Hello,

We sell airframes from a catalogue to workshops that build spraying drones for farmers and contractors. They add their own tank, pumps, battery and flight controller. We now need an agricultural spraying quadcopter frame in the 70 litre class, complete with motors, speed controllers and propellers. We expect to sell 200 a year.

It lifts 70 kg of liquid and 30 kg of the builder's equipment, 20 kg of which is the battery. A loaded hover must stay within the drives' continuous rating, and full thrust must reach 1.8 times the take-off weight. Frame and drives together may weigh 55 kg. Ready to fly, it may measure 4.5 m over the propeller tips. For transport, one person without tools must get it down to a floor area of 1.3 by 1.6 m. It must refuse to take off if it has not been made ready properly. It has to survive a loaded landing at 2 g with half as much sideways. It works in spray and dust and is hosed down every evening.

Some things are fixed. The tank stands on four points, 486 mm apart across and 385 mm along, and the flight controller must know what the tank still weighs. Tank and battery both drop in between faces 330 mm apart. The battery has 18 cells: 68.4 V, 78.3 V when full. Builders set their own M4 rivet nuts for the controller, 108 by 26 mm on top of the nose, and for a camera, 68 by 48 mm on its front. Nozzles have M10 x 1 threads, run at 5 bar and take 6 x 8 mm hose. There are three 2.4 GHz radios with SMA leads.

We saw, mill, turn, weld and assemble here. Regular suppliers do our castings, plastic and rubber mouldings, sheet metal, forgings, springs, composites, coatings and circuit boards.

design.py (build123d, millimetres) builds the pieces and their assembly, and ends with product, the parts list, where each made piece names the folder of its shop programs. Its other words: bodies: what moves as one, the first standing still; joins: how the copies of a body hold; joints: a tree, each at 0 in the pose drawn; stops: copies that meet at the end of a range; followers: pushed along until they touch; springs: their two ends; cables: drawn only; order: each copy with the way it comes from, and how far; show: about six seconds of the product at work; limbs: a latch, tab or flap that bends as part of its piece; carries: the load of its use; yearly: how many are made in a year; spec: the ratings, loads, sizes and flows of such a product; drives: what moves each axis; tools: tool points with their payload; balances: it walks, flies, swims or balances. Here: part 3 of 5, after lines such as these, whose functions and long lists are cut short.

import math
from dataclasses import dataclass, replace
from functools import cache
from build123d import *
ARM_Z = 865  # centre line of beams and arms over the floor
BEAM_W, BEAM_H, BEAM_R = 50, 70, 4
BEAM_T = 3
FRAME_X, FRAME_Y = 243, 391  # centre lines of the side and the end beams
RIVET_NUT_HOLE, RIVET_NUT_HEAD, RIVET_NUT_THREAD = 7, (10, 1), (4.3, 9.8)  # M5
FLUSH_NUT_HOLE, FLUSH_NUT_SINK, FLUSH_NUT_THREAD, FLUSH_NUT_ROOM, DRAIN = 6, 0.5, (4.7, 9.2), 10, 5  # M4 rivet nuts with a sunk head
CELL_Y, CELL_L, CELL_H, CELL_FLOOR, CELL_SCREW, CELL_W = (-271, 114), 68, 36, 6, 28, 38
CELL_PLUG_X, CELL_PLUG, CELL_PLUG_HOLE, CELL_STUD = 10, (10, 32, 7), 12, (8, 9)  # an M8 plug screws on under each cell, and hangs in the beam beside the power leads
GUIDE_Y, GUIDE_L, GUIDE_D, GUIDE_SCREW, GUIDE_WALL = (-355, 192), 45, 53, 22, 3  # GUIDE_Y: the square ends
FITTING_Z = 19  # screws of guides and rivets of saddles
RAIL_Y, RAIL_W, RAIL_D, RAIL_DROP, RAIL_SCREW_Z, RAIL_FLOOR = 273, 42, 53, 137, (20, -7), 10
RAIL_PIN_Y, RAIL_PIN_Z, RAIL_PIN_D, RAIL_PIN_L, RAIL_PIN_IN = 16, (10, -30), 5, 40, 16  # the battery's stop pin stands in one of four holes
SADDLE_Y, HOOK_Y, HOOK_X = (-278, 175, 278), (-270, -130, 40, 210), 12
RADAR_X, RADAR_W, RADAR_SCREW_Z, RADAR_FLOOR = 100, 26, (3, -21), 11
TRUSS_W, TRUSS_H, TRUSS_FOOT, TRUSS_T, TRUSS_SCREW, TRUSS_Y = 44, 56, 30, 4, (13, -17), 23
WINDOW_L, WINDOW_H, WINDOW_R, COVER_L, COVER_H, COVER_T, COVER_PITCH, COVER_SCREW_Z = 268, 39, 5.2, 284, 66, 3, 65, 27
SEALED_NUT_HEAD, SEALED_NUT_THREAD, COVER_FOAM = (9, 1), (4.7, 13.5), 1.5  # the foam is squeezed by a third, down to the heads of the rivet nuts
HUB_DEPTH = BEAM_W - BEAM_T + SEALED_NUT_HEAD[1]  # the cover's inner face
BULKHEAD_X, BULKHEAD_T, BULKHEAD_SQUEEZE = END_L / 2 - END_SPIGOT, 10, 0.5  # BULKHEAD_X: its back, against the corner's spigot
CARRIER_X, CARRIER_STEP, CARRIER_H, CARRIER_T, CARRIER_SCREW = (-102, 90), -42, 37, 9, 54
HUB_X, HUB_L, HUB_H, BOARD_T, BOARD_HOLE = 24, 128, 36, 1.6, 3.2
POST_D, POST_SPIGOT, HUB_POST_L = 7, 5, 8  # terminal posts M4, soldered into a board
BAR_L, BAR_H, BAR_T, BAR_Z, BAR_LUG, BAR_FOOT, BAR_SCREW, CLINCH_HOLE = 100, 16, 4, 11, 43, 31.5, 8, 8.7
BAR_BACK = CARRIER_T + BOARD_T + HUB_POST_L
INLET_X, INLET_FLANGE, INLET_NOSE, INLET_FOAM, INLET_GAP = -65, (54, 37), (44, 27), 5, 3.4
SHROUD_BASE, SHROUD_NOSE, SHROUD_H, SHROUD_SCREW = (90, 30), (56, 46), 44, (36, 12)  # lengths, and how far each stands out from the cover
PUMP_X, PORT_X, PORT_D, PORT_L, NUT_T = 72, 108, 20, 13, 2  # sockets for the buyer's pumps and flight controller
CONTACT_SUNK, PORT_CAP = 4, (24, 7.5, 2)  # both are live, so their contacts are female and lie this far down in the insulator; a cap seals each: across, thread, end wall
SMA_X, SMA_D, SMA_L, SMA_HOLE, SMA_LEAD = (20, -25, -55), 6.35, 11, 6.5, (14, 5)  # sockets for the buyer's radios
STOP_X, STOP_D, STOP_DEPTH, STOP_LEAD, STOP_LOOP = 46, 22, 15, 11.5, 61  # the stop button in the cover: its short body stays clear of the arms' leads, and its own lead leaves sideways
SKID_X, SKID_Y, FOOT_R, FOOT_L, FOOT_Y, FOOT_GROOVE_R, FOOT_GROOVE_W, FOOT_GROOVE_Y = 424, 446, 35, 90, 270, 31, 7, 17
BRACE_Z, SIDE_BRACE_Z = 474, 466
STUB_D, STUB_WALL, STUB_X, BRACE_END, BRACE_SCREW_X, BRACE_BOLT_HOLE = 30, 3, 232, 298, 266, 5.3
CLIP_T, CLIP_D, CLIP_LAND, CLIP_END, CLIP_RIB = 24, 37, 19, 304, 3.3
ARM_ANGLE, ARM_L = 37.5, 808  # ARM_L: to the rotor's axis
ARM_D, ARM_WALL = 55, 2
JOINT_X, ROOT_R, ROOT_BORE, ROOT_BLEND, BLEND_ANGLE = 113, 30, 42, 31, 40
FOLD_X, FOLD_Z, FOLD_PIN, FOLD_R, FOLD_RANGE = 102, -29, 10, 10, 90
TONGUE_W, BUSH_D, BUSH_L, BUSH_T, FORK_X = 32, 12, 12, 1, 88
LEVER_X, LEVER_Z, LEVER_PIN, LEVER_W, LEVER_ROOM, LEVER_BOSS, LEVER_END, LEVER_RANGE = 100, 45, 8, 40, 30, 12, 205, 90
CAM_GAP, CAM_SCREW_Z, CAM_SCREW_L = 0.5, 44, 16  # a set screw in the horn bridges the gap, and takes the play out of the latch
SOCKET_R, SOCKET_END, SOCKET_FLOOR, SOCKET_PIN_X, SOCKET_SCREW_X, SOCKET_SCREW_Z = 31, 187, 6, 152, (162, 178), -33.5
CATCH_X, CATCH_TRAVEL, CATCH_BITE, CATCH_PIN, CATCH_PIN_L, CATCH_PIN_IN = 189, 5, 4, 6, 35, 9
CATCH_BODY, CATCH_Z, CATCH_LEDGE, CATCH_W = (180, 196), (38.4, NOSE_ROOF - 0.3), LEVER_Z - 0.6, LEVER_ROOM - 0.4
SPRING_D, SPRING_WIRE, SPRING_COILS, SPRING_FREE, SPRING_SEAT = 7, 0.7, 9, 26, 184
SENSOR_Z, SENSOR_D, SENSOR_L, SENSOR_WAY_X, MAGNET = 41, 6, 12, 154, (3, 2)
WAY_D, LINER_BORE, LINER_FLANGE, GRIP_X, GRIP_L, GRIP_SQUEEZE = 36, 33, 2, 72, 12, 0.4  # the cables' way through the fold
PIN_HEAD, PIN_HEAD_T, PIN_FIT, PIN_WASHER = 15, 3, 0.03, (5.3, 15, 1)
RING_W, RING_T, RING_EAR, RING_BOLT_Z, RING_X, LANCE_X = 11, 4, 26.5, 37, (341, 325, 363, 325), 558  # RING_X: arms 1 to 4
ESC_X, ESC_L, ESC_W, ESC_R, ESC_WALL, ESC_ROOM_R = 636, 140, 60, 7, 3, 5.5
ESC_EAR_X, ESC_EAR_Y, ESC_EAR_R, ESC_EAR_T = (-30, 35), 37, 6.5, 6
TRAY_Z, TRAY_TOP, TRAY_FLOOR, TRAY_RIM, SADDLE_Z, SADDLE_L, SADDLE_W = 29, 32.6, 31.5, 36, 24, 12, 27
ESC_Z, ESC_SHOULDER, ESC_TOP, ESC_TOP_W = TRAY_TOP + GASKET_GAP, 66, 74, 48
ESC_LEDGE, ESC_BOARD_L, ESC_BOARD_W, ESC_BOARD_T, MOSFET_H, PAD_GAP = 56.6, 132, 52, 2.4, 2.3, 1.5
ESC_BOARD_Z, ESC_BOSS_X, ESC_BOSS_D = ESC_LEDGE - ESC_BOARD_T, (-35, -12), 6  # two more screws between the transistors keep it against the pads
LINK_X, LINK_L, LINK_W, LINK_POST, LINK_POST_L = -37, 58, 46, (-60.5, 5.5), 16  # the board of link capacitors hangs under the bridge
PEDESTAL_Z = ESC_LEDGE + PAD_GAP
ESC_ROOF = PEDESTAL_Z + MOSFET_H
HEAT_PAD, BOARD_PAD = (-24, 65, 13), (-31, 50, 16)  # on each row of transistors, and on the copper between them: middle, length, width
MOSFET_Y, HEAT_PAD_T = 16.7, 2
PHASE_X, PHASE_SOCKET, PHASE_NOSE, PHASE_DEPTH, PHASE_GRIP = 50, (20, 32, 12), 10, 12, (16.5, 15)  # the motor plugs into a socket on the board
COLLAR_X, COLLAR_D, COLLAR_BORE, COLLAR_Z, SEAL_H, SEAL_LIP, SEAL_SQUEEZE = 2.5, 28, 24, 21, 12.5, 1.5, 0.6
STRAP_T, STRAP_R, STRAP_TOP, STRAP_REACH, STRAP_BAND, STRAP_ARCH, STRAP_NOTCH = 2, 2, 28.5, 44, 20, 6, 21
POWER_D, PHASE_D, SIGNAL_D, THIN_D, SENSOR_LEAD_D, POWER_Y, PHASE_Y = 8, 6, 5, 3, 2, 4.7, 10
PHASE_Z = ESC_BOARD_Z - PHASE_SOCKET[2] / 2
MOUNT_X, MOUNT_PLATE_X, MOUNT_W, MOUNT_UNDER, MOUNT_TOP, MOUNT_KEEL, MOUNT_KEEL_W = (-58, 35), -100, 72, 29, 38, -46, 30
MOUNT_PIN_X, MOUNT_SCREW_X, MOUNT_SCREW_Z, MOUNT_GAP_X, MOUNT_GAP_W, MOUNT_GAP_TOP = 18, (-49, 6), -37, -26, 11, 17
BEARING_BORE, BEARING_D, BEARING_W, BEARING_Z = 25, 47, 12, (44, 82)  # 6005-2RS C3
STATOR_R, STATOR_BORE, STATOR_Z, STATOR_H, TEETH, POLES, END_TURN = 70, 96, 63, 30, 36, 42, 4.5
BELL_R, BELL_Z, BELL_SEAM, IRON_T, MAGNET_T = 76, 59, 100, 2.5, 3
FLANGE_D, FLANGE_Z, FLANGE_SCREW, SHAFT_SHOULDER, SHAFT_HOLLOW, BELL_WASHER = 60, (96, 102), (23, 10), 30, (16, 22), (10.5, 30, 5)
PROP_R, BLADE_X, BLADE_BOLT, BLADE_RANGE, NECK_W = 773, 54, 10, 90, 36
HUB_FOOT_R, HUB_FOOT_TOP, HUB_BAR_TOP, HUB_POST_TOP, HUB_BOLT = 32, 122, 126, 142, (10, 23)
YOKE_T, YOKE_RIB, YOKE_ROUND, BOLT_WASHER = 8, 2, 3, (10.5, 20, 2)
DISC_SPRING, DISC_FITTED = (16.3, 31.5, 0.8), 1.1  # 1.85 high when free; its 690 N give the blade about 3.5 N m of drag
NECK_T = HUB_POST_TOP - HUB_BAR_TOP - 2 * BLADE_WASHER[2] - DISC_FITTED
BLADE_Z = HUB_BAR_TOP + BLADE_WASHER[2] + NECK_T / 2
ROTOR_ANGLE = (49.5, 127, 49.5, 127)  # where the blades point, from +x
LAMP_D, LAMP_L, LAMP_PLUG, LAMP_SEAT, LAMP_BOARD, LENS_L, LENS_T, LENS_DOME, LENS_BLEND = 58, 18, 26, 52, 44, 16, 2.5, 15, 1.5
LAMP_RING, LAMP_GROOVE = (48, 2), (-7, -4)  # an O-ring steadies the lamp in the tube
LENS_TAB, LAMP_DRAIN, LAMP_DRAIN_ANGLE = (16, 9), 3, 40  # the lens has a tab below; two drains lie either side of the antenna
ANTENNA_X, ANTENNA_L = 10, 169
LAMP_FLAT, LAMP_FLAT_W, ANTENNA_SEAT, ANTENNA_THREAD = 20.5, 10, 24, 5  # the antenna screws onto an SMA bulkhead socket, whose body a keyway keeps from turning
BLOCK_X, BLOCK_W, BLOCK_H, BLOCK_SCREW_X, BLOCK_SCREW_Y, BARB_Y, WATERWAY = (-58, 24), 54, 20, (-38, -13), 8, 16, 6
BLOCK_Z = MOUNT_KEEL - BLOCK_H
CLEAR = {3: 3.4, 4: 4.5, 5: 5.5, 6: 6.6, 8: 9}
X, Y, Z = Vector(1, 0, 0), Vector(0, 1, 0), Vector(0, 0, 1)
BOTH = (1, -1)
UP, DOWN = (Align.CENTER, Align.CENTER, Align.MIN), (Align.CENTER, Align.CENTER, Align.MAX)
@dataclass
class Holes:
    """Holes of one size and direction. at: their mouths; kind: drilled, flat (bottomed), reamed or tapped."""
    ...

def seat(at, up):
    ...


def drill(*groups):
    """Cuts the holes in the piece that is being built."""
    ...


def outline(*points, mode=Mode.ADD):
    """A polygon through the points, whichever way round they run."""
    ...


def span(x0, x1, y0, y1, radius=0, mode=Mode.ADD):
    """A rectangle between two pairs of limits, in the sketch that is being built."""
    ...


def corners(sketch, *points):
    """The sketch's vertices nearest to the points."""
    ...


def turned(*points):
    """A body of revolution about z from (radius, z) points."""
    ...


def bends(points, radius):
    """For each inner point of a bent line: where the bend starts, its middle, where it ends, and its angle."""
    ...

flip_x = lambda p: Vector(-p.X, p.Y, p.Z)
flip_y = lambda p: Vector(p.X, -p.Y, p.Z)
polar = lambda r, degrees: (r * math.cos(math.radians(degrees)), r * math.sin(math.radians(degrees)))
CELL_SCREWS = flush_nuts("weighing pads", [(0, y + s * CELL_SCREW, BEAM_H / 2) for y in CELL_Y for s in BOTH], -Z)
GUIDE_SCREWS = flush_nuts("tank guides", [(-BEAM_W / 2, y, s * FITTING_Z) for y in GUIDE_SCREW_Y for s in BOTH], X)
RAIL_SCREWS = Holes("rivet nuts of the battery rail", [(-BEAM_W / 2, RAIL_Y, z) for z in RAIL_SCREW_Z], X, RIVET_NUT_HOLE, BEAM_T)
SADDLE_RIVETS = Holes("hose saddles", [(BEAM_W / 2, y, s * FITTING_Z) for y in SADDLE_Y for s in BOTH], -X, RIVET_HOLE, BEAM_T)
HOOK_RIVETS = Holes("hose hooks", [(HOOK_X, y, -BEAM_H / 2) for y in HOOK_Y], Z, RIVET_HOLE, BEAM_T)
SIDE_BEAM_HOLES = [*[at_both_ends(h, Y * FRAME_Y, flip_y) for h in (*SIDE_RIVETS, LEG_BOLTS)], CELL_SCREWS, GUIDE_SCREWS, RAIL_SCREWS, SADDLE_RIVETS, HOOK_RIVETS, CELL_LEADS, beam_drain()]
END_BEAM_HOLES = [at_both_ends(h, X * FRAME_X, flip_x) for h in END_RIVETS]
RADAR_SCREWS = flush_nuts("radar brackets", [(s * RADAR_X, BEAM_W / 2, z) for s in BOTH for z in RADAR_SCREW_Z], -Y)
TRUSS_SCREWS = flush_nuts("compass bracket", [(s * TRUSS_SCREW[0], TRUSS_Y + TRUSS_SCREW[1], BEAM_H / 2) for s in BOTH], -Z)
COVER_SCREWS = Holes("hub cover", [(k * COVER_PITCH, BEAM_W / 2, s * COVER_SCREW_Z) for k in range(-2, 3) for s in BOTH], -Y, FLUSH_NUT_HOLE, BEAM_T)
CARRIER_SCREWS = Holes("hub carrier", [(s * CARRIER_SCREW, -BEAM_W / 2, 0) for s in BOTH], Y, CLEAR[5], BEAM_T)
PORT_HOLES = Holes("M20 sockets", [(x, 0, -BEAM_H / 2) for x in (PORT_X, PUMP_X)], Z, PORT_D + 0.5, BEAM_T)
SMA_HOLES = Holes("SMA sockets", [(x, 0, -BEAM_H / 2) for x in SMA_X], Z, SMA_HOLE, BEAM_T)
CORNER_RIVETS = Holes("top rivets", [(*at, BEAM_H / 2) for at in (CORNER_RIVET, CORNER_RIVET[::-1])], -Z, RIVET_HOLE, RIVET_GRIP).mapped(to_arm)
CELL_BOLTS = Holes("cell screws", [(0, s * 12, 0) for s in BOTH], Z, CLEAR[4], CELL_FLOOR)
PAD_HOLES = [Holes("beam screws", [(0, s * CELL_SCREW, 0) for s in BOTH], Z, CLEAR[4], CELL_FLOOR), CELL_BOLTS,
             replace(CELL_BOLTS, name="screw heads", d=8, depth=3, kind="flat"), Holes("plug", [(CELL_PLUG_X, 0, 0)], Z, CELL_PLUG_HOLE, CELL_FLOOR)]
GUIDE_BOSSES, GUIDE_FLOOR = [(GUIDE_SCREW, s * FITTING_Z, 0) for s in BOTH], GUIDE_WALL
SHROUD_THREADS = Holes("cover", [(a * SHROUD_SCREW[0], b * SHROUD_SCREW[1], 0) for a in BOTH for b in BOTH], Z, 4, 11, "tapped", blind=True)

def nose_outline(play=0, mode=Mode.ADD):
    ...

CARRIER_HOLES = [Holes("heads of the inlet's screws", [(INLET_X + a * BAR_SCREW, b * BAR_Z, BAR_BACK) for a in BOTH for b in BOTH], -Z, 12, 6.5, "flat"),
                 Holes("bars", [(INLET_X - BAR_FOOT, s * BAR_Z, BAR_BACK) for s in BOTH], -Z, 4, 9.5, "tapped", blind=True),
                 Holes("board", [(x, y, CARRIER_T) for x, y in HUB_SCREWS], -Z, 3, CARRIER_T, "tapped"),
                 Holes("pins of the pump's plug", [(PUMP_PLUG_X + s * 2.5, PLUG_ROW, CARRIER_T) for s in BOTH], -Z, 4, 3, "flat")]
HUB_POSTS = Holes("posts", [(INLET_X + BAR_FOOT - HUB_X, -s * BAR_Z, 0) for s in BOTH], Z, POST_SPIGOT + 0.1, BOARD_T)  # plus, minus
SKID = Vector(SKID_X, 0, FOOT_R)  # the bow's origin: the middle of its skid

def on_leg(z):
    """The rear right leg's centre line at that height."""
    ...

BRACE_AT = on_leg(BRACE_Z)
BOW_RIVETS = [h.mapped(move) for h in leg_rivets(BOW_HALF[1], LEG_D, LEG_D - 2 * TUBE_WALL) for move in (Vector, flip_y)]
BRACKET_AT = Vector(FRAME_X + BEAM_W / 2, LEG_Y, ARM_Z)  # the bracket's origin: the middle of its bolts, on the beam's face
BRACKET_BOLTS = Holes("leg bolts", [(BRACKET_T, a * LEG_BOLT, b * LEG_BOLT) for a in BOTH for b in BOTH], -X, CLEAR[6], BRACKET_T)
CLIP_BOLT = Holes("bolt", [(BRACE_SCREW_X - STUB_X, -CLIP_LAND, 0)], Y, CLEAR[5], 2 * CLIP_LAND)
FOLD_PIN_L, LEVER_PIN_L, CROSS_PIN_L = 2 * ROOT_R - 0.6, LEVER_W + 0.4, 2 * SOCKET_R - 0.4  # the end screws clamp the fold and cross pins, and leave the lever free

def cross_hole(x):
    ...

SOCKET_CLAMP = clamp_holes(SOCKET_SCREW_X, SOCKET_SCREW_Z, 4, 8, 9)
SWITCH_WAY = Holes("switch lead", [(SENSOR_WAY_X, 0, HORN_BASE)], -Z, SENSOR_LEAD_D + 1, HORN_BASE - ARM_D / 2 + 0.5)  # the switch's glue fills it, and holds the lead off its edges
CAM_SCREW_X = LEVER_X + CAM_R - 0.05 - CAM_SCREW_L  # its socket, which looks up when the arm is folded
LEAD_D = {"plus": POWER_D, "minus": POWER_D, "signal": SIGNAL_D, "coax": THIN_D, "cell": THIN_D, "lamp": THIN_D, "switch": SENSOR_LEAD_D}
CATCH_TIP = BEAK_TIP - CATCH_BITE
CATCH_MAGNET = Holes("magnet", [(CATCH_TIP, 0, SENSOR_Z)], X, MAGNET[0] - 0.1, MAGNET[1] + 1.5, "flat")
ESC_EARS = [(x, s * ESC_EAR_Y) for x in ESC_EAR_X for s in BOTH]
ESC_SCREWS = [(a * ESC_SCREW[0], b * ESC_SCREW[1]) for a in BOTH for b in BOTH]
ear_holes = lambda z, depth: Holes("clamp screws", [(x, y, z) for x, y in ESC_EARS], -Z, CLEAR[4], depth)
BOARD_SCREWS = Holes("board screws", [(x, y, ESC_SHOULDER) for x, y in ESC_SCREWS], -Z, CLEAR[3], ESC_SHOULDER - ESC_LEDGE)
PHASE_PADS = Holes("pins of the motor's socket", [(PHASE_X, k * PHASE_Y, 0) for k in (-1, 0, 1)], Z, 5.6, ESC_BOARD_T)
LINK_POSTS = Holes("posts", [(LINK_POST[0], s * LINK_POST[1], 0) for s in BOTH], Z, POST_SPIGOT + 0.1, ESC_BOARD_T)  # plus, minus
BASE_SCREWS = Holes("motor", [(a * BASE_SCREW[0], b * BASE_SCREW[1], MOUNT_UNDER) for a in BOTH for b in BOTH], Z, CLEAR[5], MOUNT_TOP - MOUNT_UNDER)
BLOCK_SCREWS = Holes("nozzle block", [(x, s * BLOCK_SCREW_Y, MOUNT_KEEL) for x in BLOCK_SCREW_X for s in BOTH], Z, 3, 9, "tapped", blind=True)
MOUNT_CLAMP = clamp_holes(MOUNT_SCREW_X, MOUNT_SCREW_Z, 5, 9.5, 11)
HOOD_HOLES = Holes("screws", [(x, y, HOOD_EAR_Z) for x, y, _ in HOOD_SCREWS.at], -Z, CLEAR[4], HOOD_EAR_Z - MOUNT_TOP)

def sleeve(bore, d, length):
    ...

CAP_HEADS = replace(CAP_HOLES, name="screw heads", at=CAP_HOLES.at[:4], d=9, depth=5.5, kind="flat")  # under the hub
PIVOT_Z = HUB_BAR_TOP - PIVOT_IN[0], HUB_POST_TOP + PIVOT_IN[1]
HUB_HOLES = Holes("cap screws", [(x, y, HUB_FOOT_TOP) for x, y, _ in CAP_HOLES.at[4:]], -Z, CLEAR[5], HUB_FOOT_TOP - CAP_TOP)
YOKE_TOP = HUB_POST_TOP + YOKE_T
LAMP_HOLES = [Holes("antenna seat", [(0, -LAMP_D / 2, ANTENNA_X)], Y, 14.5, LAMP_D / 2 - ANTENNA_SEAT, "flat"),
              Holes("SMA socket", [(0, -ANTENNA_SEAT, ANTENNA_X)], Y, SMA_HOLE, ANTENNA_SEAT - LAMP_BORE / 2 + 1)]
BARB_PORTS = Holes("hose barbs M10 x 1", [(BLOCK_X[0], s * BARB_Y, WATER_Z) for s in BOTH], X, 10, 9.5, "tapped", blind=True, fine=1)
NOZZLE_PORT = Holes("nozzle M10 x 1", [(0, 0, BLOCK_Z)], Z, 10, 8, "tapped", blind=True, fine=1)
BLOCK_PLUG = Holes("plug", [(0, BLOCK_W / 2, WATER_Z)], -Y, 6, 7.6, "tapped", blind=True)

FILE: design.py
BLOCK_HOLES = Holes("screws", [(x, y, BLOCK_Z) for x, y, _ in BLOCK_SCREWS.at], Z, CLEAR[3], BLOCK_H)
BLOCK_HEADS = replace(BLOCK_HOLES, name="screw heads", d=6.5, depth=3, kind="flat")
WATERWAYS = [replace(BARB_PORTS, name="waterways", d=WATERWAY, depth=-BLOCK_X[0], kind="drilled"),
             replace(BLOCK_PLUG, name="cross way", d=BLOCK_PLUG.d - BLOCK_PLUG.pitch, depth=BLOCK_W / 2 + BARB_Y + 4, kind="drilled")]


def make_nozzle_block():
    with BuildPart() as block:
        with BuildSketch(Plane.XY.offset(BLOCK_Z)):
            span(*BLOCK_X, -BLOCK_W / 2, BLOCK_W / 2, 2)
        extrude(amount=BLOCK_H)
        drill(BARB_PORTS, NOZZLE_PORT, BLOCK_PLUG, BLOCK_HOLES, BLOCK_HEADS, *WATERWAYS)
    return block.part


# ---------------------------------------------------------------- bought parts

def hex_socket(af, top, depth):
    with BuildSketch(Plane.XY.offset(top)) as key:
        RegularPolygon(af / 2, 6, major_radius=False)
    extrude(key.sketch, amount=-depth, mode=Mode.SUBTRACT)


def shank(m, length):
    tip = min(0.12 * m, 0.6)
    return [(0, -length), (m / 2 - tip, -length), (m / 2, tip - length), (m / 2, 0)]


@cache
def make_cap_screw(m, length):  # ISO 4762
    head, key = {3: (5.5, 2.5), 4: (7, 3), 5: (8.5, 4), 6: (10, 5)}[m]
    with BuildPart() as screw:
        add(turned(*shank(m, length), (head / 2, 0), (head / 2, 0.9 * m), (0.45 * head, m), (0, m)))
        hex_socket(key, m, 0.55 * m)
    return screw.part


@cache
def make_button_screw(m, length):  # ISO 7380
    head, key = {3: (5.7, 2), 4: (7.6, 2.5), 5: (9.5, 3), 6: (10.5, 4), 10: (17.5, 6)}[m]
    k = 0.55 * m
    with BuildPart() as screw:
        with BuildSketch(Plane.XZ):
            with BuildLine():
                Polyline((0.2 * head, k), (0, k), *shank(m, length), (head / 2, 0), (head / 2, 0.15 * k))
                RadiusArc((head / 2, 0.15 * k), (0.2 * head, k), -0.6 * head)
            make_face()
        revolve(axis=Axis.Z)
        hex_socket(key, k, 0.6 * k)
    return screw.part


def make_set_screw(m, length):  # ISO 4026
    with BuildPart() as screw:
        add(turned(*shank(m, length), (0, 0)))
        hex_socket(m / 2, 0, 0.39 * length)
    return screw.part


@cache
def make_lock_nut(m):  # ISO 10511
    af, hexagon, high = {3: (5.5, 2.4, 4), 4: (7, 3.2, 5), 5: (8, 4.7, 6.2)}[m]
    with BuildPart() as nut:
        with BuildSketch():
            RegularPolygon(af / 2, 6, major_radius=False)
        extrude(amount=hexagon)
        with Locations((0, 0, hexagon)):
            Cone(0.47 * af, 0.4 * af, high - hexagon, align=UP)
        Hole(m / 2)
    return nut.part


def make_disc_spring():  # DIN 2093 C, as fitted
    bore, d, thick = DISC_SPRING
    return turned((d / 2, 0), (d / 2, thick), (bore / 2, DISC_FITTED), (bore / 2, DISC_FITTED - thick))


def make_rivet(grip):  # sealed blind rivet 4 x 14.5, as set
    back = -grip
    return turned((0, 1.7), (2, 1.6), (4.2, 0.6), (4.2, 0), (2, 0), (2, back), (2.9, back), (2.9, back - 2), (1.8, back - 5), (0, back - 5))


def make_rivet_nut():  # M5, flat head, as set
    r, (head, high), (start, end) = RIVET_NUT_HOLE / 2, RIVET_NUT_HEAD, RIVET_NUT_THREAD
    return turned((2.8, high), (head / 2, high), (head / 2, 0), (r, 0), (r, -BEAM_T), (4.7, -BEAM_T), (4.7, -BEAM_T - 1.2), (r, -BEAM_T - 1.2), (r, -end), (2.5, -end), (2.5, -start), (2.8, -start))


def make_flush_nut():  # M4, small countersunk head, as set
    r, (start, end) = FLUSH_NUT_HOLE / 2, FLUSH_NUT_THREAD
    return turned((2.35, 0), (r + FLUSH_NUT_SINK, 0), (r, -FLUSH_NUT_SINK), (r, -BEAM_T), (4, -BEAM_T), (4, -BEAM_T - 1.2), (r, -BEAM_T - 1.2), (r, -end), (2, -end), (2, -start), (2.35, -start))


def make_sealed_nut():  # M4, flat head, closed end, as set
    r, (head, high), (start, end) = FLUSH_NUT_HOLE / 2, SEALED_NUT_HEAD, SEALED_NUT_THREAD
    return turned((2.35, high), (head / 2, high), (head / 2, 0), (r, 0), (r, -BEAM_T), (4, -BEAM_T), (4, -BEAM_T - 1.2), (r, -BEAM_T - 1.2), (r, -end - 1), (0, -end - 1), (0, -end), (2, -end), (2, -start), (2.35, -start))


def make_clinch_nut():  # M6
    return turned((3, -0.9), (CLINCH_HOLE / 2, -0.9), (CLINCH_HOLE / 2, 0), (5.5, 0), (5.5, 4), (3, 4))


def make_post(length):  # its spigot stands in the board, below z = 0
    return turned((2, -1.4), (POST_SPIGOT / 2, -1.4), (POST_SPIGOT / 2, 0), (POST_D / 2, 0), (POST_D / 2, length), (2, length))


STANDOFF_STUD, STANDOFF_THREAD = 8, Holes("screw", [(0, 0, LINK_POST_L)], -Z, 3, 7)


def make_standoff():  # M3, male and female
    with BuildPart() as standoff:
        add(turned(*shank(3, STANDOFF_STUD), (0, 0)))
        with BuildSketch():
            RegularPolygon(2.75, 6, major_radius=False)
        extrude(amount=LINK_POST_L)
        drill(STANDOFF_THREAD)
    return standoff.part


def make_o_ring(bore, cord):
    with BuildPart() as ring:
        Torus((bore + cord) / 2, cord / 2)
    return ring.part


def make_blanking_plug():  # its head lies on z = 0
    r, wall = SMA_HOLE / 2, ANTENNA_SEAT - LAMP_FLAT
    return turned((0, 2), (5.5, 2), (6, 0), (r, 0), (r, -wall), (r + 1, -wall), (r - 0.5, -wall - 2.5), (0, -wall - 2.5))


def make_dowel(d, length):  # ISO 2338
    r, lead = d / 2, d / 10
    return turned((0, 0), (r - lead, 0), (r, lead), (r, length - lead), (r - lead, length), (0, length))


def make_fold_bush():  # as pressed in: the wrapped strip is sold oversize for a 12 H7 bore
    return turned((FOLD_PIN / 2, BUSH_T), (FOLD_PIN / 2, BUSH_T - BUSH_L), (BUSH_D / 2 - 0.2, BUSH_T - BUSH_L), (BUSH_D / 2, BUSH_T - BUSH_L + 0.6), (BUSH_D / 2, 0), (9, 0), (9, BUSH_T))


def rod(d, length):
    return turned((0, 0), (d / 2, 0), (d / 2, length), (0, length))


TOOTH_W, YOKE_R = 4.6, 53


def make_stator():
    with BuildPart() as stack:
        with BuildSketch():
            Circle(YOKE_R)
            with PolarLocations(0, TEETH):
                span(YOKE_R - 1, STATOR_R - 1, -TOOTH_W / 2, TOOTH_W / 2)
                span(STATOR_R - 2, STATOR_R - 0.2, -4.8, 4.8)
            Circle(STATOR_BORE / 2, mode=Mode.SUBTRACT)
        extrude(amount=STATOR_H)
    return stack.part


def make_windings():
    with BuildPart() as coil:
        with BuildSketch(Plane.YZ.offset(YOKE_R + 0.5)):
            span(-4.5, 4.5, -END_TURN, STATOR_H + END_TURN, 4)
            span(-TOOTH_W / 2, TOOTH_W / 2, 0, STATOR_H, mode=Mode.SUBTRACT)
        extrude(amount=STATOR_R - YOKE_R - 3)
    with BuildPart() as windings:
        with PolarLocations(0, TEETH):
            add(coil.part)
        with Locations((0, 0, -END_TURN - 1)):  # the ring of connections
            add(sleeve(2 * YOKE_R + 6, 2 * YOKE_R + 16, 2))
    return windings.part


def make_magnet_ring():
    with BuildPart() as ring:
        add(sleeve(2 * (BELL_R - IRON_T), 2 * BELL_R, BELL_SEAM - BELL_Z))
        with BuildSketch(Plane.XY.offset(STATOR_Z - BELL_Z)):
            with PolarLocations(0, POLES):
                span(BELL_R - IRON_T - MAGNET_T, BELL_R - IRON_T + 0.2, -4.4, 4.4)
        extrude(amount=STATOR_H)
    return ring.part


TUBE_X = JOINT_X + SOCKET_FLOOR + LINER_FLANGE
TUBE_L = ARM_L + MOUNT_X[1] - TUBE_X


def make_arm_tube():
    with BuildPart() as tube:
        with BuildSketch(Plane.YZ):
            Circle(ARM_D / 2)
            Circle(ARM_D / 2 - ARM_WALL, mode=Mode.SUBTRACT)
        extrude(amount=TUBE_L)
        drill(cross_hole(SOCKET_PIN_X - TUBE_X), cross_hole(ARM_L + MOUNT_PIN_X - TUBE_X), Holes("leads", [(ESC_X + COLLAR_X - TUBE_X, 0, ARM_D / 2)], -Z, COLLAR_D + 0.2, ARM_D / 4),
              Holes("switch lead", [(SENSOR_WAY_X - TUBE_X, 0, ARM_D / 2)], -Z, SWITCH_WAY.d + 1, 2 * ARM_WALL),
              Holes("drain", [(ARM_L + MOUNT_GAP_X - TUBE_X, 0, -ARM_D / 2)], Z, LAMP_DRAIN, 2 * ARM_WALL))
    return tube.part


CELL_THREADS = replace(CELL_BOLTS, d=4, depth=8, kind="tapped")


def make_load_cell():
    high = CELL_H - CELL_FLOOR + 1
    with BuildPart() as cell:
        with BuildSketch():
            RectangleRounded(CELL_W, CELL_W, 5.5)
        extrude(amount=high)
        with BuildSketch(Plane.XY.offset(high)):
            RectangleRounded(CELL_W + 2, CELL_L - 14, 3)
            with Locations(*[(0, s * CELL_SCREW) for s in BOTH]):
                Circle(6, mode=Mode.SUBTRACT)
        extrude(amount=3)
        with Locations((0, 0, high + 3)):
            Cylinder(9, 5, align=UP)
        fillet(cell.edges().group_by(Axis.Z)[-1], 2)
        with Locations((CELL_PLUG_X, 0, 0)):  # its connector
            Cylinder(CELL_STUD[0] / 2, CELL_STUD[1], align=DOWN)
        drill(CELL_THREADS)
    return cell.part


def make_cell_plug():  # its mouth lies on z = 0
    (d, length, thread), bore = CELL_PLUG, CELL_STUD[0] / 2
    return turned((bore, 0), (d / 2, 0), (d / 2, length - 8), (THIN_D / 2 + 1, length), (0, length), (0, thread), (bore, thread))


CLIP_FOOT = 4


def make_hose_saddle():
    with BuildPart() as saddle:
        with BuildSketch(Plane.XZ):
            span(-FITTING_Z - 7, FITTING_Z + 7, 0, CLIP_FOOT)
            span(-13, 13, 0, 13)
            with Locations((0, 13)):
                Circle(13)
                Circle(10, mode=Mode.SUBTRACT)
            span(-10, 10, 0, 13, mode=Mode.SUBTRACT)
        extrude(amount=6, both=True)
        drill(Holes("screws", [(s * FITTING_Z, 0, 0) for s in BOTH], Z, CLEAR[4], CLIP_FOOT))
    return saddle.part


def make_hose_hook():
    with BuildPart() as hook:
        with BuildSketch(Plane.XZ) as side:
            outline((-7, 0), (-7, -CLIP_FOOT), (38, -CLIP_FOOT), (38, 12), (35, 12), (35, 0))
            fillet(corners(side, (38, -CLIP_FOOT)), 7)
            fillet(corners(side, (35, 0)), 4)
        extrude(amount=10, both=True)
        with BuildSketch(Plane.XY.offset(-CLIP_FOOT)):
            span(15, 29, -5, 5, 2)
            Circle(CLEAR[4] / 2)
        extrude(amount=CLIP_FOOT, mode=Mode.SUBTRACT)
    return hook.part


def make_foot_tie():
    r = FOOT_GROOVE_R
    with BuildPart() as tie:
        with Locations((0, 0, -1.8)):
            add(sleeve(2 * r, 2 * r + 2.4, 3.6))
        with Locations((r + 2.3, 0, 0)):
            Box(4.6, 6.4, 6.2)
    return tie.part


INLET_STUDS = Holes("bars", [(a * BAR_SCREW, b * BAR_Z, 0) for a in BOTH for b in BOTH], Z, 6, 10, "tapped")
INLET_BACK = BAR_BACK + BAR_T


def make_battery_inlet():  # it stands on the bars at z = 0
    flange, mouth = HUB_DEPTH - INLET_GAP - INLET_BACK, HUB_DEPTH + COVER_T + SHROUD_NOSE[1] - 4 - INLET_BACK
    with BuildPart() as inlet:
        with BuildSketch():
            RectangleRounded(*INLET_FLANGE, 5)
        extrude(amount=flange)
        with BuildSketch():
            nose_outline()
        extrude(amount=mouth)
        with BuildSketch(Plane.XY.offset(mouth)):  # keyed, with two blades for each pole
            nose_outline(-2)
            span(-2, 2, INLET_NOSE[1] / 2 - 6, INLET_NOSE[1], mode=Mode.SUBTRACT)
            with GridLocations(9, 0, 4, 1):
                Rectangle(3, 18, mode=Mode.SUBTRACT)
        extrude(amount=-30, mode=Mode.SUBTRACT)
        drill(INLET_STUDS)
    return inlet.part


LUG_T, LUG_D, LUG_END = 2, 10, 24


def make_lug():  # with its sleeve
    with BuildPart() as lug:
        with BuildSketch():
            Circle(6)
            span(0, LUG_END - 10, -6, 6)
            Circle(3.2, mode=Mode.SUBTRACT)
        extrude(amount=LUG_T)
        with BuildSketch(Plane.YZ.offset(LUG_END)):
            with Locations((0, LUG_D / 2 + 0.05)):
                Circle(LUG_D / 2)
                Circle(2.75, mode=Mode.SUBTRACT)
        extrude(amount=-11)
    return lug.part


PLUG_KEY = (PHASE_Y / 2 - 1, PHASE_Y / 2 + 1, PHASE_NOSE / 2 - 1.5, PHASE_NOSE / 2 + 1)

def make_phase_socket():  # z runs outward from the board's end, y up
    length, width, high = PHASE_SOCKET
    with BuildPart() as socket:
        with BuildSketch():
            Rectangle(width, high)
        extrude(amount=-length)
        with BuildSketch():
            SlotCenterToCenter(2 * PHASE_Y, PHASE_NOSE + 0.2)
            span(*PLUG_KEY, mode=Mode.SUBTRACT)
            with GridLocations(PHASE_Y, 0, 3, 1):
                Circle(PHASE_D / 2, mode=Mode.SUBTRACT)
        extrude(amount=-PHASE_DEPTH, mode=Mode.SUBTRACT)
        with BuildSketch(Plane.XZ.offset(-high / 2)):
            with Locations(*[(y, x - ESC_BOARD_L / 2) for x, y, _ in PHASE_PADS.at]):
                Circle(PHASE_PADS.d / 2 - 0.1)
        extrude(amount=-ESC_BOARD_T - 0.6)
    return socket.part


def make_phase_plug():  # as the socket
    shoulder = (ESC_L - ESC_BOARD_L) / 2 + SEAL_LIP
    with BuildPart() as plug:
        with BuildSketch(Plane.XY.offset(shoulder)):
            SlotCenterToCenter(2 * PHASE_Y, PHASE_GRIP[1])
        extrude(amount=PHASE_GRIP[0])
        with BuildSketch(Plane.XY.offset(shoulder)):
            SlotCenterToCenter(2 * PHASE_Y, PHASE_NOSE)
        extrude(amount=-shoulder - PHASE_DEPTH)
        with BuildSketch(Plane.XY.offset(0.5)):
            span(*PLUG_KEY)
            with GridLocations(PHASE_Y, 0, 3, 1):
                Circle(PHASE_D / 2)
        extrude(amount=-PHASE_DEPTH - 1, mode=Mode.SUBTRACT)
    return plug.part


INLINE_X = 195
INLINE = {"plus": (12, 50, -70, INLINE_X), "minus": (12, 50, -110, INLINE_X), "signal": (10, 50, -148, INLINE_X), "coax": (8, 25, -35, INLINE_X),  # each mated pair: size, length, and where it lies round and along the tube
          "switch": (8, 32, -170, 572), "lamp": (8, 32, -135, 685)}  # these two come up through the tube's hole when the controller is lifted


def make_inline_plug(lead):  # plug and socket, mated and locked
    d, length, *_ = INLINE[lead]
    r, middle, tail = d / 2, length / 2, LEAD_D[lead] / 2 + 0.5
    return turned((0, 0), (tail, 0), (r, 6), (r, middle - 0.5), (r - 0.5, middle), (r, middle + 0.5), (r, length - 6), (tail, length), (0, length))


def make_antenna_socket():  # SMA bulkhead socket, angled; its shoulder lies on z = 0
    with BuildPart() as socket:
        add(turned((0, 0), (SMA_D / 2, 0), (SMA_D / 2, SMA_L), (2.3, SMA_L), (2.3, SMA_L - 2), (0, SMA_L - 2)))
        Box(9, 9, 9, align=DOWN)
        with BuildSketch(Plane.YZ):
            with Locations((0, -SMA_LEAD[1])):
                Circle(2.2)
        extrude(amount=SMA_LEAD[0])
    return socket.part


def make_port(contacts, pin_d):  # M20 socket; its flange lies on z = 0, and the plug's pins go down narrow holes in its insulator
    r = PORT_D / 2
    with BuildPart() as port:
        add(turned((0, -8.5), (r, -8.5), (r, -2.5), (r + 2, -2.5), (r + 2, 0), (r, 0), (r, PORT_L), (r - 1, PORT_L), (r - 1, 5), (r - 2, 5), (r - 2, PORT_L), (0, PORT_L)))
        with Locations((0, 0, PORT_L)):
            with PolarLocations(6.25 - pin_d / 2, contacts):
                CounterBoreHole(pin_d / 2, pin_d / 2 + 0.2, CONTACT_SUNK, PORT_L - 1)
            with Locations((0, r - 2)):  # keyway
                Box(2, 2, PORT_L - 5, align=DOWN, mode=Mode.SUBTRACT)
    return port.part


def make_socket_cap():  # its mouth lies on z = 0
    d, thread, wall = PORT_CAP
    return turned((PORT_D / 2, 0), (d / 2, 0), (d / 2, thread + wall - 1), (d / 2 - 1, thread + wall), (0, thread + wall), (0, thread), (PORT_D / 2, thread))


def make_stop_button():  # its flange lies on z = 0
    r = STOP_D / 2
    return turned((0, -STOP_DEPTH), (r, -STOP_DEPTH), (r, 0), (r + 3, 0), (r + 3, 3), (r - 2, 3), (r - 2, 9), (r + 3, 9), (r + 3, 16), (r + 1, 18), (0, 18))


def make_panel_nut(d, af):
    with BuildPart() as nut:
        with BuildSketch():
            RegularPolygon(af / 2, 6, major_radius=False)
            Circle(d / 2, mode=Mode.SUBTRACT)
        extrude(amount=NUT_T)
    return nut.part


def make_heat_pad(middle, length, width, bosses=()):
    with BuildPart() as pad:
        Box(length, width, HEAT_PAD_T, align=UP)
        drill(*[Holes("boss", [(x - middle, 0, 0)], Z, ESC_BOSS_D + 0.2, HEAT_PAD_T) for x in bosses])
    return pad.part


def make_antenna():
    return turned((0, ANTENNA_THREAD), (SMA_D / 2, ANTENNA_THREAD), (SMA_D / 2, 0), (6, 0), (6, 12), (5.2, 14), (4.6, ANTENNA_L - 2), (3.4, ANTENNA_L), (0, ANTENNA_L))


def threaded_stem(length):
    """The M10 x 1 stem and the hexagon of a water fitting."""
    with BuildPart() as stem:
        add(turned(*shank(10, length), (0, 0)))
        with BuildSketch():
            RegularPolygon(7, 6, major_radius=False)
        extrude(amount=5)
    return stem.part


def make_hose_barb():
    with BuildPart() as barb:
        add(threaded_stem(8))
        add(turned((0, 5), (3, 5), *[p for z in (9, 13, 17, 21) for p in ((2.9, z), (3.5, z))], (2.9, 25), (0, 25)))
        Hole(2)
    return barb.part


def make_cone_nozzle():
    with BuildPart() as nozzle:
        add(threaded_stem(7))
        Cylinder(6, 20, align=UP)
        with Locations((0, 0, 23)):  # body of the check valve, with its cap
            Cylinder(15, 20, rotation=(90, 0, 0))
            Cylinder(10, 28, rotation=(90, 0, 0))
        Hole(1.5)
    return nozzle.part


def make_twin_nozzle():
    with BuildPart() as nozzle:
        add(threaded_stem(7))
        with Locations((0, 0, 5)):
            Cylinder(6, 28, align=UP)
        with BuildSketch(Plane.XY.offset(12)):
            span(-7, 40, -8, 8, 6)
        extrude(amount=10)
        with Locations((32, 0, 22)):
            Cylinder(6, 11, align=UP)
        with BuildSketch(Plane.XY.offset(29)):
            span(-9, 68, -7, 7, 4)
        extrude(amount=11)
        Hole(1.5)
    return nozzle.part


# ---------------------------------------------------------------- where each copy stands

HALF_TURN = Rot(0, 0, 180)
RIGHT, LEFT, REAR = Pos(FRAME_X, 0, ARM_Z), Pos(-FRAME_X, 0, ARM_Z), Pos(0, FRAME_Y, ARM_Z)
FRONT = HALF_TURN * REAR
QUARTERS = (1, -1), (1, 1), (-1, 1), (-1, -1)  # arms 1 to 4: front right, rear right, rear left, front left
HEADINGS = -ARM_ANGLE, ARM_ANGLE, 180 - ARM_ANGLE, 180 + ARM_ANGLE
ARMS = [Pos(sx * FRAME_X, sy * FRAME_Y, ARM_Z) * Rot(0, 0, heading) for (sx, sy), heading in zip(QUARTERS, HEADINGS)]
SPINS = [Rot(0, 0, angle - heading) for angle, heading in zip(ROTOR_ANGLE, HEADINGS)]
ALL, CLOCKWISE, ANTICLOCKWISE, FRONT_ARMS, REAR_ARMS, WITH_ANTENNA = (1, 2, 3, 4), (1, 3), (2, 4), (1, 4), (2, 3), (1, 2, 4)
HERE, ESC, MOTOR = Location(), Pos(ESC_X, 0, 0), Pos(ARM_L, 0, 0)
HUB = Location(Plane((0, FRAME_Y - BEAM_W / 2 + BEAM_T, ARM_Z), x_dir=X, z_dir=Y))
INLET, COVER, HUB_BOARD = HUB * Pos(INLET_X, 0, INLET_BACK), HUB * Pos(0, 0, HUB_DEPTH), HUB * Pos(HUB_X, 0, CARRIER_T)
PLACES, BODIES, OWNER = {}, {"frame": []}, {}


def stand(name, places, body="frame", arm=0):
    for at in places:
        PLACES.setdefault(name, []).append(at)
        copy = f"{name}-{len(PLACES[name])}"
        BODIES.setdefault(body, []).append(copy)
        OWNER[copy] = arm


def on_arms(name, places, body="arm", arms=ALL):
    """The same copies at each arm, given in that arm's coordinates."""
    for k in arms:
        stand(name, [ARMS[k - 1] * at for at in places], body if body == "frame" else f"{body} {k}", k)


def on_rotors(name, places, body="rotor", arms=ALL):
    for k in arms:
        on_arms(name, [MOTOR * SPINS[k - 1] * at for at in places], body, [k])


def screws(places, holes, above=0):
    return [at * s for at in places for s in holes.seats(above)]


def on_side_beams(holes, above=0):
    return screws([RIGHT], holes, above) + screws([LEFT], holes.mapped(flip_x), above)


def along_tube(x):
    return Location(Plane((x, 0, 0), x_dir=Y, z_dir=X))


def both_sides(x, y, z):
    return [seat((x, s * y, z), Y * s) for s in BOTH]


def and_turned(places):
    return [turn * at for turn in (HERE, HALF_TURN) for at in places]


# Centre frame
stand("Right beam", [RIGHT])
stand("Left beam", [LEFT])
stand("Front beam", [FRONT])
stand("Rear beam", [REAR])
on_arms("Corner A", [HERE], "frame", ANTICLOCKWISE)
on_arms("Corner B", [HERE], "frame", CLOCKWISE)
stand("Corner rivet", screws(PLACES["Corner A"], CORNER_RIVETS) + screws(PLACES["Corner B"], CORNER_RIVETS.mapped(flip_y)))
stand("Front rivet", [at for h in END_BEAM_HOLES for at in screws([FRONT], h)])
stand("Rear rivet", [at for h in END_BEAM_HOLES for at in screws([REAR], h)])
stand("Side rivet", [at for h in SIDE_BEAM_HOLES[:2] for at in on_side_beams(h)])
PADS = [side * Pos(0, y, BEAM_H / 2) * turn for side, turn in ((RIGHT, HERE), (LEFT, HALF_TURN)) for y in CELL_Y]
stand("Weighing pad", PADS)
stand("Load cell", [at * Pos(0, 0, CELL_FLOOR) for at in PADS])
CELL_PLUG_Z = CELL_FLOOR - CELL_STUD[1] + CELL_PLUG[2]
stand("Cell plug", [at * seat((CELL_PLUG_X, 0, CELL_PLUG_Z), -Z) for at in PADS])
stand("Cell screw", screws(PADS, CELL_BOLTS, -PAD_HOLES[2].depth))
stand("Pad screw", on_side_beams(CELL_SCREWS, CELL_FLOOR))
stand("Tank guide", [Location(Plane((s * (FRAME_X - BEAM_W / 2), y, ARM_Z), x_dir=Y * way, z_dir=-X * s)) for s in BOTH for y, way in zip(GUIDE_Y, BOTH)])
stand("Guide screw", on_side_beams(GUIDE_SCREWS, GUIDE_FLOOR))
RAILS = [RIGHT * Pos(-BEAM_W / 2, RAIL_Y, 0) * HALF_TURN, LEFT * Pos(BEAM_W / 2, RAIL_Y, 0)]
stand("Battery rail", RAILS)
stand("Rail pin", [at * seat((RAIL_D - RAIL_PIN_IN, -s * RAIL_PIN_Y, RAIL_PIN_Z[1]), X) for at, s in zip(RAILS, BOTH)])
stand("Rivet nut", on_side_beams(RAIL_SCREWS))
FLUSH_NUTS = [*on_side_beams(CELL_SCREWS), *on_side_beams(GUIDE_SCREWS), *screws([FRONT], RADAR_SCREWS), *screws([REAR], TRUSS_SCREWS)]
stand("Flush nut", FLUSH_NUTS)
stand("Rail screw", on_side_beams(RAIL_SCREWS, RAIL_FLOOR))
stand("Radar bracket", [FRONT * Pos(s * RADAR_X, BEAM_W / 2, 0) for s in BOTH])
stand("Radar screw", screws([FRONT], RADAR_SCREWS, RADAR_FLOOR))
stand("Compass bracket", [REAR * Pos(0, TRUSS_Y, BEAM_H / 2) * HALF_TURN])
stand("Compass screw", screws([REAR], TRUSS_SCREWS, TRUSS_T))
stand("Hose saddle", [Location(Plane((s * (FRAME_X + BEAM_W / 2), y, ARM_Z), x_dir=Z, z_dir=X * s)) for s in BOTH for y in SADDLE_Y])
stand("Hose hook", [Pos(s * (FRAME_X + HOOK_X), y, ARM_Z - BEAM_H / 2) * turn for s, turn in zip(BOTH, (HERE, HALF_TURN)) for y in HOOK_Y])
stand("Clip rivet", on_side_beams(SADDLE_RIVETS, CLIP_FOOT) + on_side_beams(HOOK_RIVETS, CLIP_FOOT))

# Power hub
stand("Right bulkhead", [REAR * along_tube(BULKHEAD_X - BULKHEAD_T)])
stand("Left bulkhead", [REAR * along_tube(-BULKHEAD_X)])
stand("Hub carrier", [HUB])
stand("Carrier screw", screws([REAR], CARRIER_SCREWS))
stand("Hub board", [HUB_BOARD])
stand("Hub board screw", screws([HUB], CARRIER_HOLES[2], BOARD_T))
stand("Hub post", [HUB_BOARD * Pos(x, y, BOARD_T) for x, y, _ in HUB_POSTS.at])
BARS = [HUB * Pos(INLET_X, s * BAR_Z, BAR_BACK) for s in (-1, 1)]  # plus above, minus below
LUG_BOLTS = [at * Pos(s * BAR_LUG, 0, 0) * turn for at in BARS for s, turn in zip(BOTH, (HERE, HALF_TURN))]
stand("Bus bar", BARS)
stand("Lug nut", [at * Rot(180, 0, 0) for at in LUG_BOLTS])
stand("Battery inlet", [INLET])
stand("Bar screw", screws([INLET], INLET_STUDS, BAR_T))
stand("Post screw", [at * Pos(BAR_FOOT, 0, BAR_T) for at in BARS])
stand("Foot screw", [at * Pos(-BAR_FOOT, 0, BAR_T) for at in BARS])
stand("Cable lug", [at * Pos(0, 0, BAR_T + LUG_T) * side for at in LUG_BOLTS for side in (HERE, Rot(180, 0, 0))])  # back to back
stand("Lug bolt", [at * Pos(0, 0, BAR_T + 2 * LUG_T) for at in LUG_BOLTS])
stand("Sealed nut", screws([REAR], COVER_SCREWS))
stand("Cover gasket", [COVER * Pos(0, 0, -SEALED_NUT_HEAD[1])])
stand("Inlet gasket", [COVER * Pos(INLET_X, 0, -INLET_GAP)])
stand("Hub cover", [COVER])
stand("Inlet shroud", [COVER * Pos(INLET_X, 0, COVER_T)])
stand("Shroud screw", screws(PLACES["Inlet shroud"], SHROUD_THREADS, COVER_T))
stand("Stop button", [COVER * Pos(STOP_X, 0, COVER_T)])
stand("Stop nut", [COVER * Pos(STOP_X, 0, 0) * Rot(180, 0, 0)])
stand("Cover screw", screws([REAR], COVER_SCREWS, SEALED_NUT_HEAD[1] + COVER_T))
for name, at in zip(("Controller socket", "Pump socket"), screws([REAR], PORT_HOLES, -BEAM_T)):
    stand(name, [at])
stand("Socket nut", screws([REAR], PORT_HOLES))
stand("Socket cap", screws([REAR], PORT_HOLES, PORT_L - BEAM_T - PORT_CAP[1]))
stand("Antenna socket", [REAR * Location(Plane(Vector(at) + Z * BEAM_T, x_dir=X * QUARTERS[k - 1][0], z_dir=-Z)) for at, k in zip(SMA_HOLES.at, WITH_ANTENNA)])
stand("Antenna socket nut", screws([REAR], SMA_HOLES))

# Landing gear
BOWS = and_turned([Pos(SKID)])
stand("Landing bow", BOWS)
stand("Side brace", and_turned([Pos(on_leg(SIDE_BRACE_Z).X, 0, SIDE_BRACE_Z)]))
stand("Brace socket A", and_turned([Pos(STUB_X, BRACE_AT.Y, BRACE_Z)]))
stand("Brace socket B", and_turned([Pos(STUB_X, -BRACE_AT.Y, BRACE_Z)]))
stand("Cross brace", and_turned([Pos(0, BRACE_AT.Y, BRACE_Z)]))
CLIPS = and_turned([Pos(STUB_X, -BRACE_AT.Y, BRACE_Z) * Rot(180, 0, 0), Pos(STUB_X, BRACE_AT.Y, BRACE_Z)])
stand("Arm clip", CLIPS)
stand("Brace bolt", screws(CLIPS, CLIP_BOLT))
stand("Brace nut", [at * Location(Plane((BRACE_SCREW_X - STUB_X, CLIP_LAND, 0), x_dir=Z, z_dir=Y)) for at in CLIPS])
stand("Foot half", [bow * Location(Plane((0, a * FOOT_Y, 0), x_dir=Y, z_dir=Z * b)) for bow in BOWS for a in BOTH for b in BOTH])
stand("Foot tie", [bow * Location(Plane((0, a * FOOT_Y + b * FOOT_GROOVE_Y, 0), x_dir=-X, z_dir=Y)) for bow in BOWS for a in BOTH for b in BOTH])
stand("Leg bracket A", and_turned([Pos(BRACKET_AT)]))
stand("Leg bracket B", and_turned([Pos(flip_y(BRACKET_AT))]))
stand("Leg rivet", [at for bow in BOWS for h in BOW_RIVETS for at in screws([bow], h)])
stand("Leg bolt", screws(PLACES["Leg bracket A"] + PLACES["Leg bracket B"], BRACKET_BOLTS))

# Fold joints
on_arms("Cable grip", [along_tube(GRIP_X)], "frame")
on_arms("Fold pin", [seat((FOLD_X, ROOT_R, FOLD_Z), Y)], "frame")
on_arms("Lever pin", [seat((LEVER_X, LEVER_PIN_L / 2, LEVER_Z), Y)], "frame")
PIN_ENDS = [seat((FOLD_X, -ROOT_R, FOLD_Z), -Y), seat((LEVER_X, -LEVER_PIN_L / 2, LEVER_Z), -Y)]
on_arms("Pin washer", PIN_ENDS, "frame")
on_arms("Pin screw", [at * Pos(0, 0, PIN_WASHER[2]) for at in PIN_ENDS], "frame")
on_arms("Latch lever", [HERE], "lever")
on_arms("Catch spring", [along_tube(SPRING_SEAT) * Pos(0, LEVER_Z, 0)], "lever")
on_arms("Catch", [HERE], "catch")
on_arms("Finger pin", both_sides(CATCH_X, CATCH_W / 2 - CATCH_PIN_IN, LEVER_Z), "catch")
on_arms("Catch magnet", [along_tube(CATCH_TIP + CATCH_MAGNET.depth - MAGNET[1]) * Pos(0, SENSOR_Z, 0)], "catch")
on_arms("Arm socket", [HERE])
on_arms("Fold bush", both_sides(FOLD_X, TONGUE_W / 2, FOLD_Z))
SENSOR_X = CATCH_TIP - 0.5 - SENSOR_L
on_arms("Lock switch", [along_tube(SENSOR_X) * Pos(0, SENSOR_Z, 0)])
on_arms("Socket screw", SOCKET_CLAMP[1].seats())
on_arms("Cam screw", [seat((CAM_SCREW_X, 0, CAM_SCREW_Z), -X)])
on_arms("Cable bush", [along_tube(JOINT_X + SOCKET_FLOOR)])

# Arms
CROSS_PIN_X = SOCKET_PIN_X, ARM_L + MOUNT_PIN_X
CROSS_ENDS = [at for x in CROSS_PIN_X for at in both_sides(x, SOCKET_R, 0)]
on_arms("Arm tube", [Pos(TUBE_X, 0, 0)])
inline_at = lambda lead: polar((ARM_D - INLINE[lead][0]) / 2 - ARM_WALL, INLINE[lead][2])
for name, leads, arms in (("Power plug", ("plus", "minus"), ALL), ("Signal plug", ("signal",), ALL), ("Coax plug", ("coax",), WITH_ANTENNA), ("Switch plug", ("switch",), ALL), ("Lamp plug", ("lamp",), ALL)):
    on_arms(name, [along_tube(INLINE[lead][3]) * Pos(*inline_at(lead)) for lead in leads], arms=arms)
on_arms("Cross pin", [seat((x, CROSS_PIN_L / 2, 0), Y) for x in CROSS_PIN_X])
on_arms("Cross washer", CROSS_ENDS)
on_arms("Cross screw", [at * Pos(0, 0, PIN_WASHER[2]) for at in CROSS_ENDS])
for k in ALL:
    rings = [along_tube(RING_X[k - 1]), along_tube(LANCE_X)]
    on_arms("Hose ring", rings[:1], arms=[k])
    on_arms("Lance clip", rings[1:], arms=[k])
    on_arms("Ring bolt", [at * seat((RING_EAR, RING_BOLT_Z, 0), X) for at in rings], arms=[k])
    on_arms("Ring nut", [at * seat((-RING_EAR, RING_BOLT_Z, 0), -X) for at in rings], arms=[k])
for name in ("Controller housing", "Controller tray", "Controller strap"):
    on_arms(name, [ESC])
on_arms("Controller gasket", [ESC * Pos(0, 0, TRAY_TOP)])
on_arms("Tray liner", [ESC * Pos(0, 0, TRAY_FLOOR)])
on_arms("Cable seal", [ESC * Pos(COLLAR_X, 0, TRAY_FLOOR + SEAL_LIP)])
on_arms("Phase seal", [ESC * along_tube(ESC_L / 2) * Pos(0, PHASE_Z, 0)])
on_arms("Controller board", [ESC * Pos(0, 0, ESC_BOARD_Z)])
on_arms("Heat pad", [ESC * Pos(HEAT_PAD[0], s * MOSFET_Y, ESC_ROOF - PAD_GAP) for s in BOTH])
on_arms("Board pad", [ESC * Pos(BOARD_PAD[0], 0, PEDESTAL_Z - PAD_GAP)])
on_arms("Board screw", screws([ESC], BOARD_SCREWS))
under_board = lambda x, y, drop=0: ESC * seat((x, y, ESC_BOARD_Z - drop), -Z)
on_arms("Board nut", [under_board(x, y) for x, y in ESC_SCREWS])
on_arms("Middle screw", [under_board(ESC_BOSS_X[0], 0)])
on_arms("Standoff", [under_board(ESC_BOSS_X[1], 0)])
on_arms("Link post", [under_board(x, y) for x, y, _ in LINK_POSTS.at])
on_arms("Link board", [ESC * Pos(LINK_X, 0, ESC_BOARD_Z - LINK_POST_L - BOARD_T)])
on_arms("Link screw", [under_board(x, y, LINK_POST_L + BOARD_T) for x, y, _ in LINK_POSTS.at])
on_arms("Standoff screw", [under_board(ESC_BOSS_X[1], 0, LINK_POST_L + BOARD_T)])
for name in ("Phase socket", "Phase plug"):
    on_arms(name, [ESC * along_tube(ESC_BOARD_L / 2) * Pos(0, PHASE_Z, 0)])
on_arms("Strap bolt", screws([ESC], ear_holes(ESC_Z + ESC_EAR_T, 0)))
on_arms("Strap nut", [ESC * seat((x, y, STRAP_TOP - STRAP_T), -Z) for x, y in ESC_EARS])

# Motors and propellers
for name in ("Motor mount", "Lead hood", "Motor base", "Nozzle block"):
    on_arms(name, [MOTOR])
on_arms("Mount screw", screws([MOTOR], MOUNT_CLAMP[1]))
on_arms("Hood screw", screws([MOTOR], HOOD_HOLES))
on_arms("Base screw", screws([MOTOR], BASE_SCREWS))
on_arms("Stator", [MOTOR * Pos(0, 0, STATOR_Z)])
on_arms("Windings", [MOTOR * Pos(0, 0, STATOR_Z)])
on_arms("Bearing outer ring", [MOTOR * Pos(0, 0, z) for z in BEARING_Z])
on_rotors("Bearing inner ring", [Pos(0, 0, z) for z in BEARING_Z])
on_rotors("Inner spacer", [Pos(0, 0, BEARING_Z[0] + BEARING_W)])
for name in ("Motor shaft", "Bell cap", "Propeller hub", "Propeller yoke"):
    on_rotors(name, [HERE])
on_rotors("Magnet ring", [Pos(0, 0, BELL_Z)])
on_rotors("Flange screw", CAP_HEADS.seats(-CAP_HEADS.depth))
on_rotors("Bell washer", [Pos(0, 0, BEARING_Z[0] - BELL_WASHER[2])])
on_rotors("Bell screw", [seat((0, 0, BEARING_Z[0] - BELL_WASHER[2]), -Z)])
on_rotors("Hub screw", HUB_HOLES.seats())
at_pivots = lambda *levels: [Pos(s * BLADE_X, 0, z) for z in levels for s in BOTH]
on_rotors("Blade sleeve", at_pivots(PIVOT_Z[0]))
on_rotors("Blade washer", at_pivots(HUB_BAR_TOP, BLADE_Z + NECK_T / 2))
on_rotors("Disc spring", at_pivots(HUB_POST_TOP - DISC_FITTED))
on_rotors("Bolt washer", at_pivots(YOKE_TOP))
on_rotors("Blade bolt", at_pivots(YOKE_TOP + BOLT_WASHER[2]))
BLADES = {"a": Pos(BLADE_X, 0, BLADE_Z), "b": HALF_TURN * Pos(BLADE_X, 0, BLADE_Z)}
for k in ALL:
    for side, at in BLADES.items():
        on_rotors("Blade CW" if k in CLOCKWISE else "Blade CCW", [at], f"blade {side}", [k])

# Lamps, antennas and nozzles
LAMP = MOTOR * along_tube(MOUNT_X[1])
on_arms("Lamp housing", [LAMP])
on_arms("Lamp ring", [LAMP * Pos(0, 0, sum(LAMP_GROOVE) / 2)])
on_arms("Lamp board", [LAMP * Pos(0, 0, LAMP_L)])
on_arms("Lamp lens", [LAMP * Pos(0, 0, LAMP_L)])
TIP_SOCKET = LAMP * Location(Plane((0, -LAMP_FLAT, ANTENNA_X), x_dir=-Z, z_dir=-Y))
on_arms("Tip socket", [TIP_SOCKET], arms=WITH_ANTENNA)
on_arms("Tip socket nut", screws([LAMP], LAMP_HOLES[1]), arms=WITH_ANTENNA)
on_arms("Antenna", [TIP_SOCKET * Pos(0, 0, SMA_L - ANTENNA_THREAD)], arms=WITH_ANTENNA)
on_arms("Blanking plug", screws([LAMP], LAMP_HOLES[1]), arms=[3])
on_arms("Block screw", screws([MOTOR], BLOCK_HOLES, -BLOCK_HEADS.depth))
on_arms("Block plug", screws([MOTOR], BLOCK_PLUG))
on_arms("Hose barb", screws([MOTOR], BARB_PORTS))
NOZZLE = MOTOR * Location(Plane(NOZZLE_PORT.at[0], x_dir=-X, z_dir=-Z))
on_arms("Cone nozzle", [NOZZLE], arms=WITH_ANTENNA)
on_arms("Twin nozzle", [NOZZLE], arms=[3])


# ---------------------------------------------------------------- helpers for joints, cables and the order of assembly

listed = lambda v: [round(c, 3) + 0 for c in Vector(v)]
point = lambda at, *p: (at * Pos(*p)).position
heading = lambda at, way: point(at, *way) - at.position


def copies(name, arm=None):
    names = [f"{name}-{k + 1}" for k in range(len(PLACES[name]))]
    return [copy for copy in names if arm in (None, OWNER[copy])]


def joined(first, second, how):
    """Each copy of the first with its own copy of the second, in turn."""
    a, b = copies(first), copies(second)
    return [[copy, b[k * len(b) // len(a)], how] for k, copy in enumerate(a)]


def put(what, way, travel):
    return {"put": what if isinstance(what, list) else [what], "from": listed(way), "travel": travel}


def axial(name, travel, arm=None, way=1, among=None):
    """Steps that bring copies in along their own axes, one step for each direction."""
    steps = {}
    for copy in among or copies(name, arm):
        at = PLACES[name][int(copy.rpartition("-")[2]) - 1]
        steps.setdefault(tuple(listed(heading(at, Z * way))), []).append(copy)
    return [put(group, direction, travel) for direction, group in steps.items()]


def group(name, first, *steps):
    return {"group": name, "steps": [{"put": [first]}, *steps]}


def cable(d, colour, *route):
    """route: (body, point) at both ends and at each corner; the corners are rounded."""
    # Leads that lie in a bundle may cross in the drawing, and the small plugs on the boards, crimps and solder are left out
    points = [p for _, p in route]
    ways = [(b - a).normalized() for a, b in zip(points, points[1:])]
    through = [(route[0][0], points[0], ways[0])]
    for (body, _), (start, _, end, angle), before, after in zip(route[1:], bends(points, CABLE_BEND * d), ways, ways[1:]):
        through += [(body, start, before), (body, end, after)][:1 + (angle > 0.01)]
    through.append((route[-1][0], points[-1], ways[-1]))
    return {"d": d, "finish": f"{colour} rubber", "through": [[body, listed(p), listed(way)] for body, p, way in through]}


CABLE_BEND = 3.1
COIL_X, COIL_PITCH, COIL_TURNS, COIL_R = 262, 100, 3, 25  # the leads lie coiled in the tube: the fold draws 26 of their 165 of slack, and the rest lets their plugs come out of the socket

LAMP_COIL = 727, 42, 2  # start, pitch and turns of the lamp's lead: 170 of slack
CHANNEL_Z, CHANNEL_LANE, CHANNEL_END = 23, {"signal": -11, "cell": -17}, -105  # thin leads pass above and below the bars; lanes count outward from the beams' centre lines
CELL_LOOP = 60, -22, -3  # a cell's lead runs this far past it and back, at these heights: its plug lifts 120 out of the beam
LUG_MOUTH = LUG_END, 0, LUG_D / 2 + 0.05


def on_frame(*points):
    return [("frame", Vector(p)) for p in points]


def on_arm(k, *points, body=None):
    return [(body or f"arm {k}", point(ARMS[k - 1], *p)) for p in points]


def in_rear_beam(x, lane, z):
    return Vector(x, FRAME_Y + lane, ARM_Z + z)
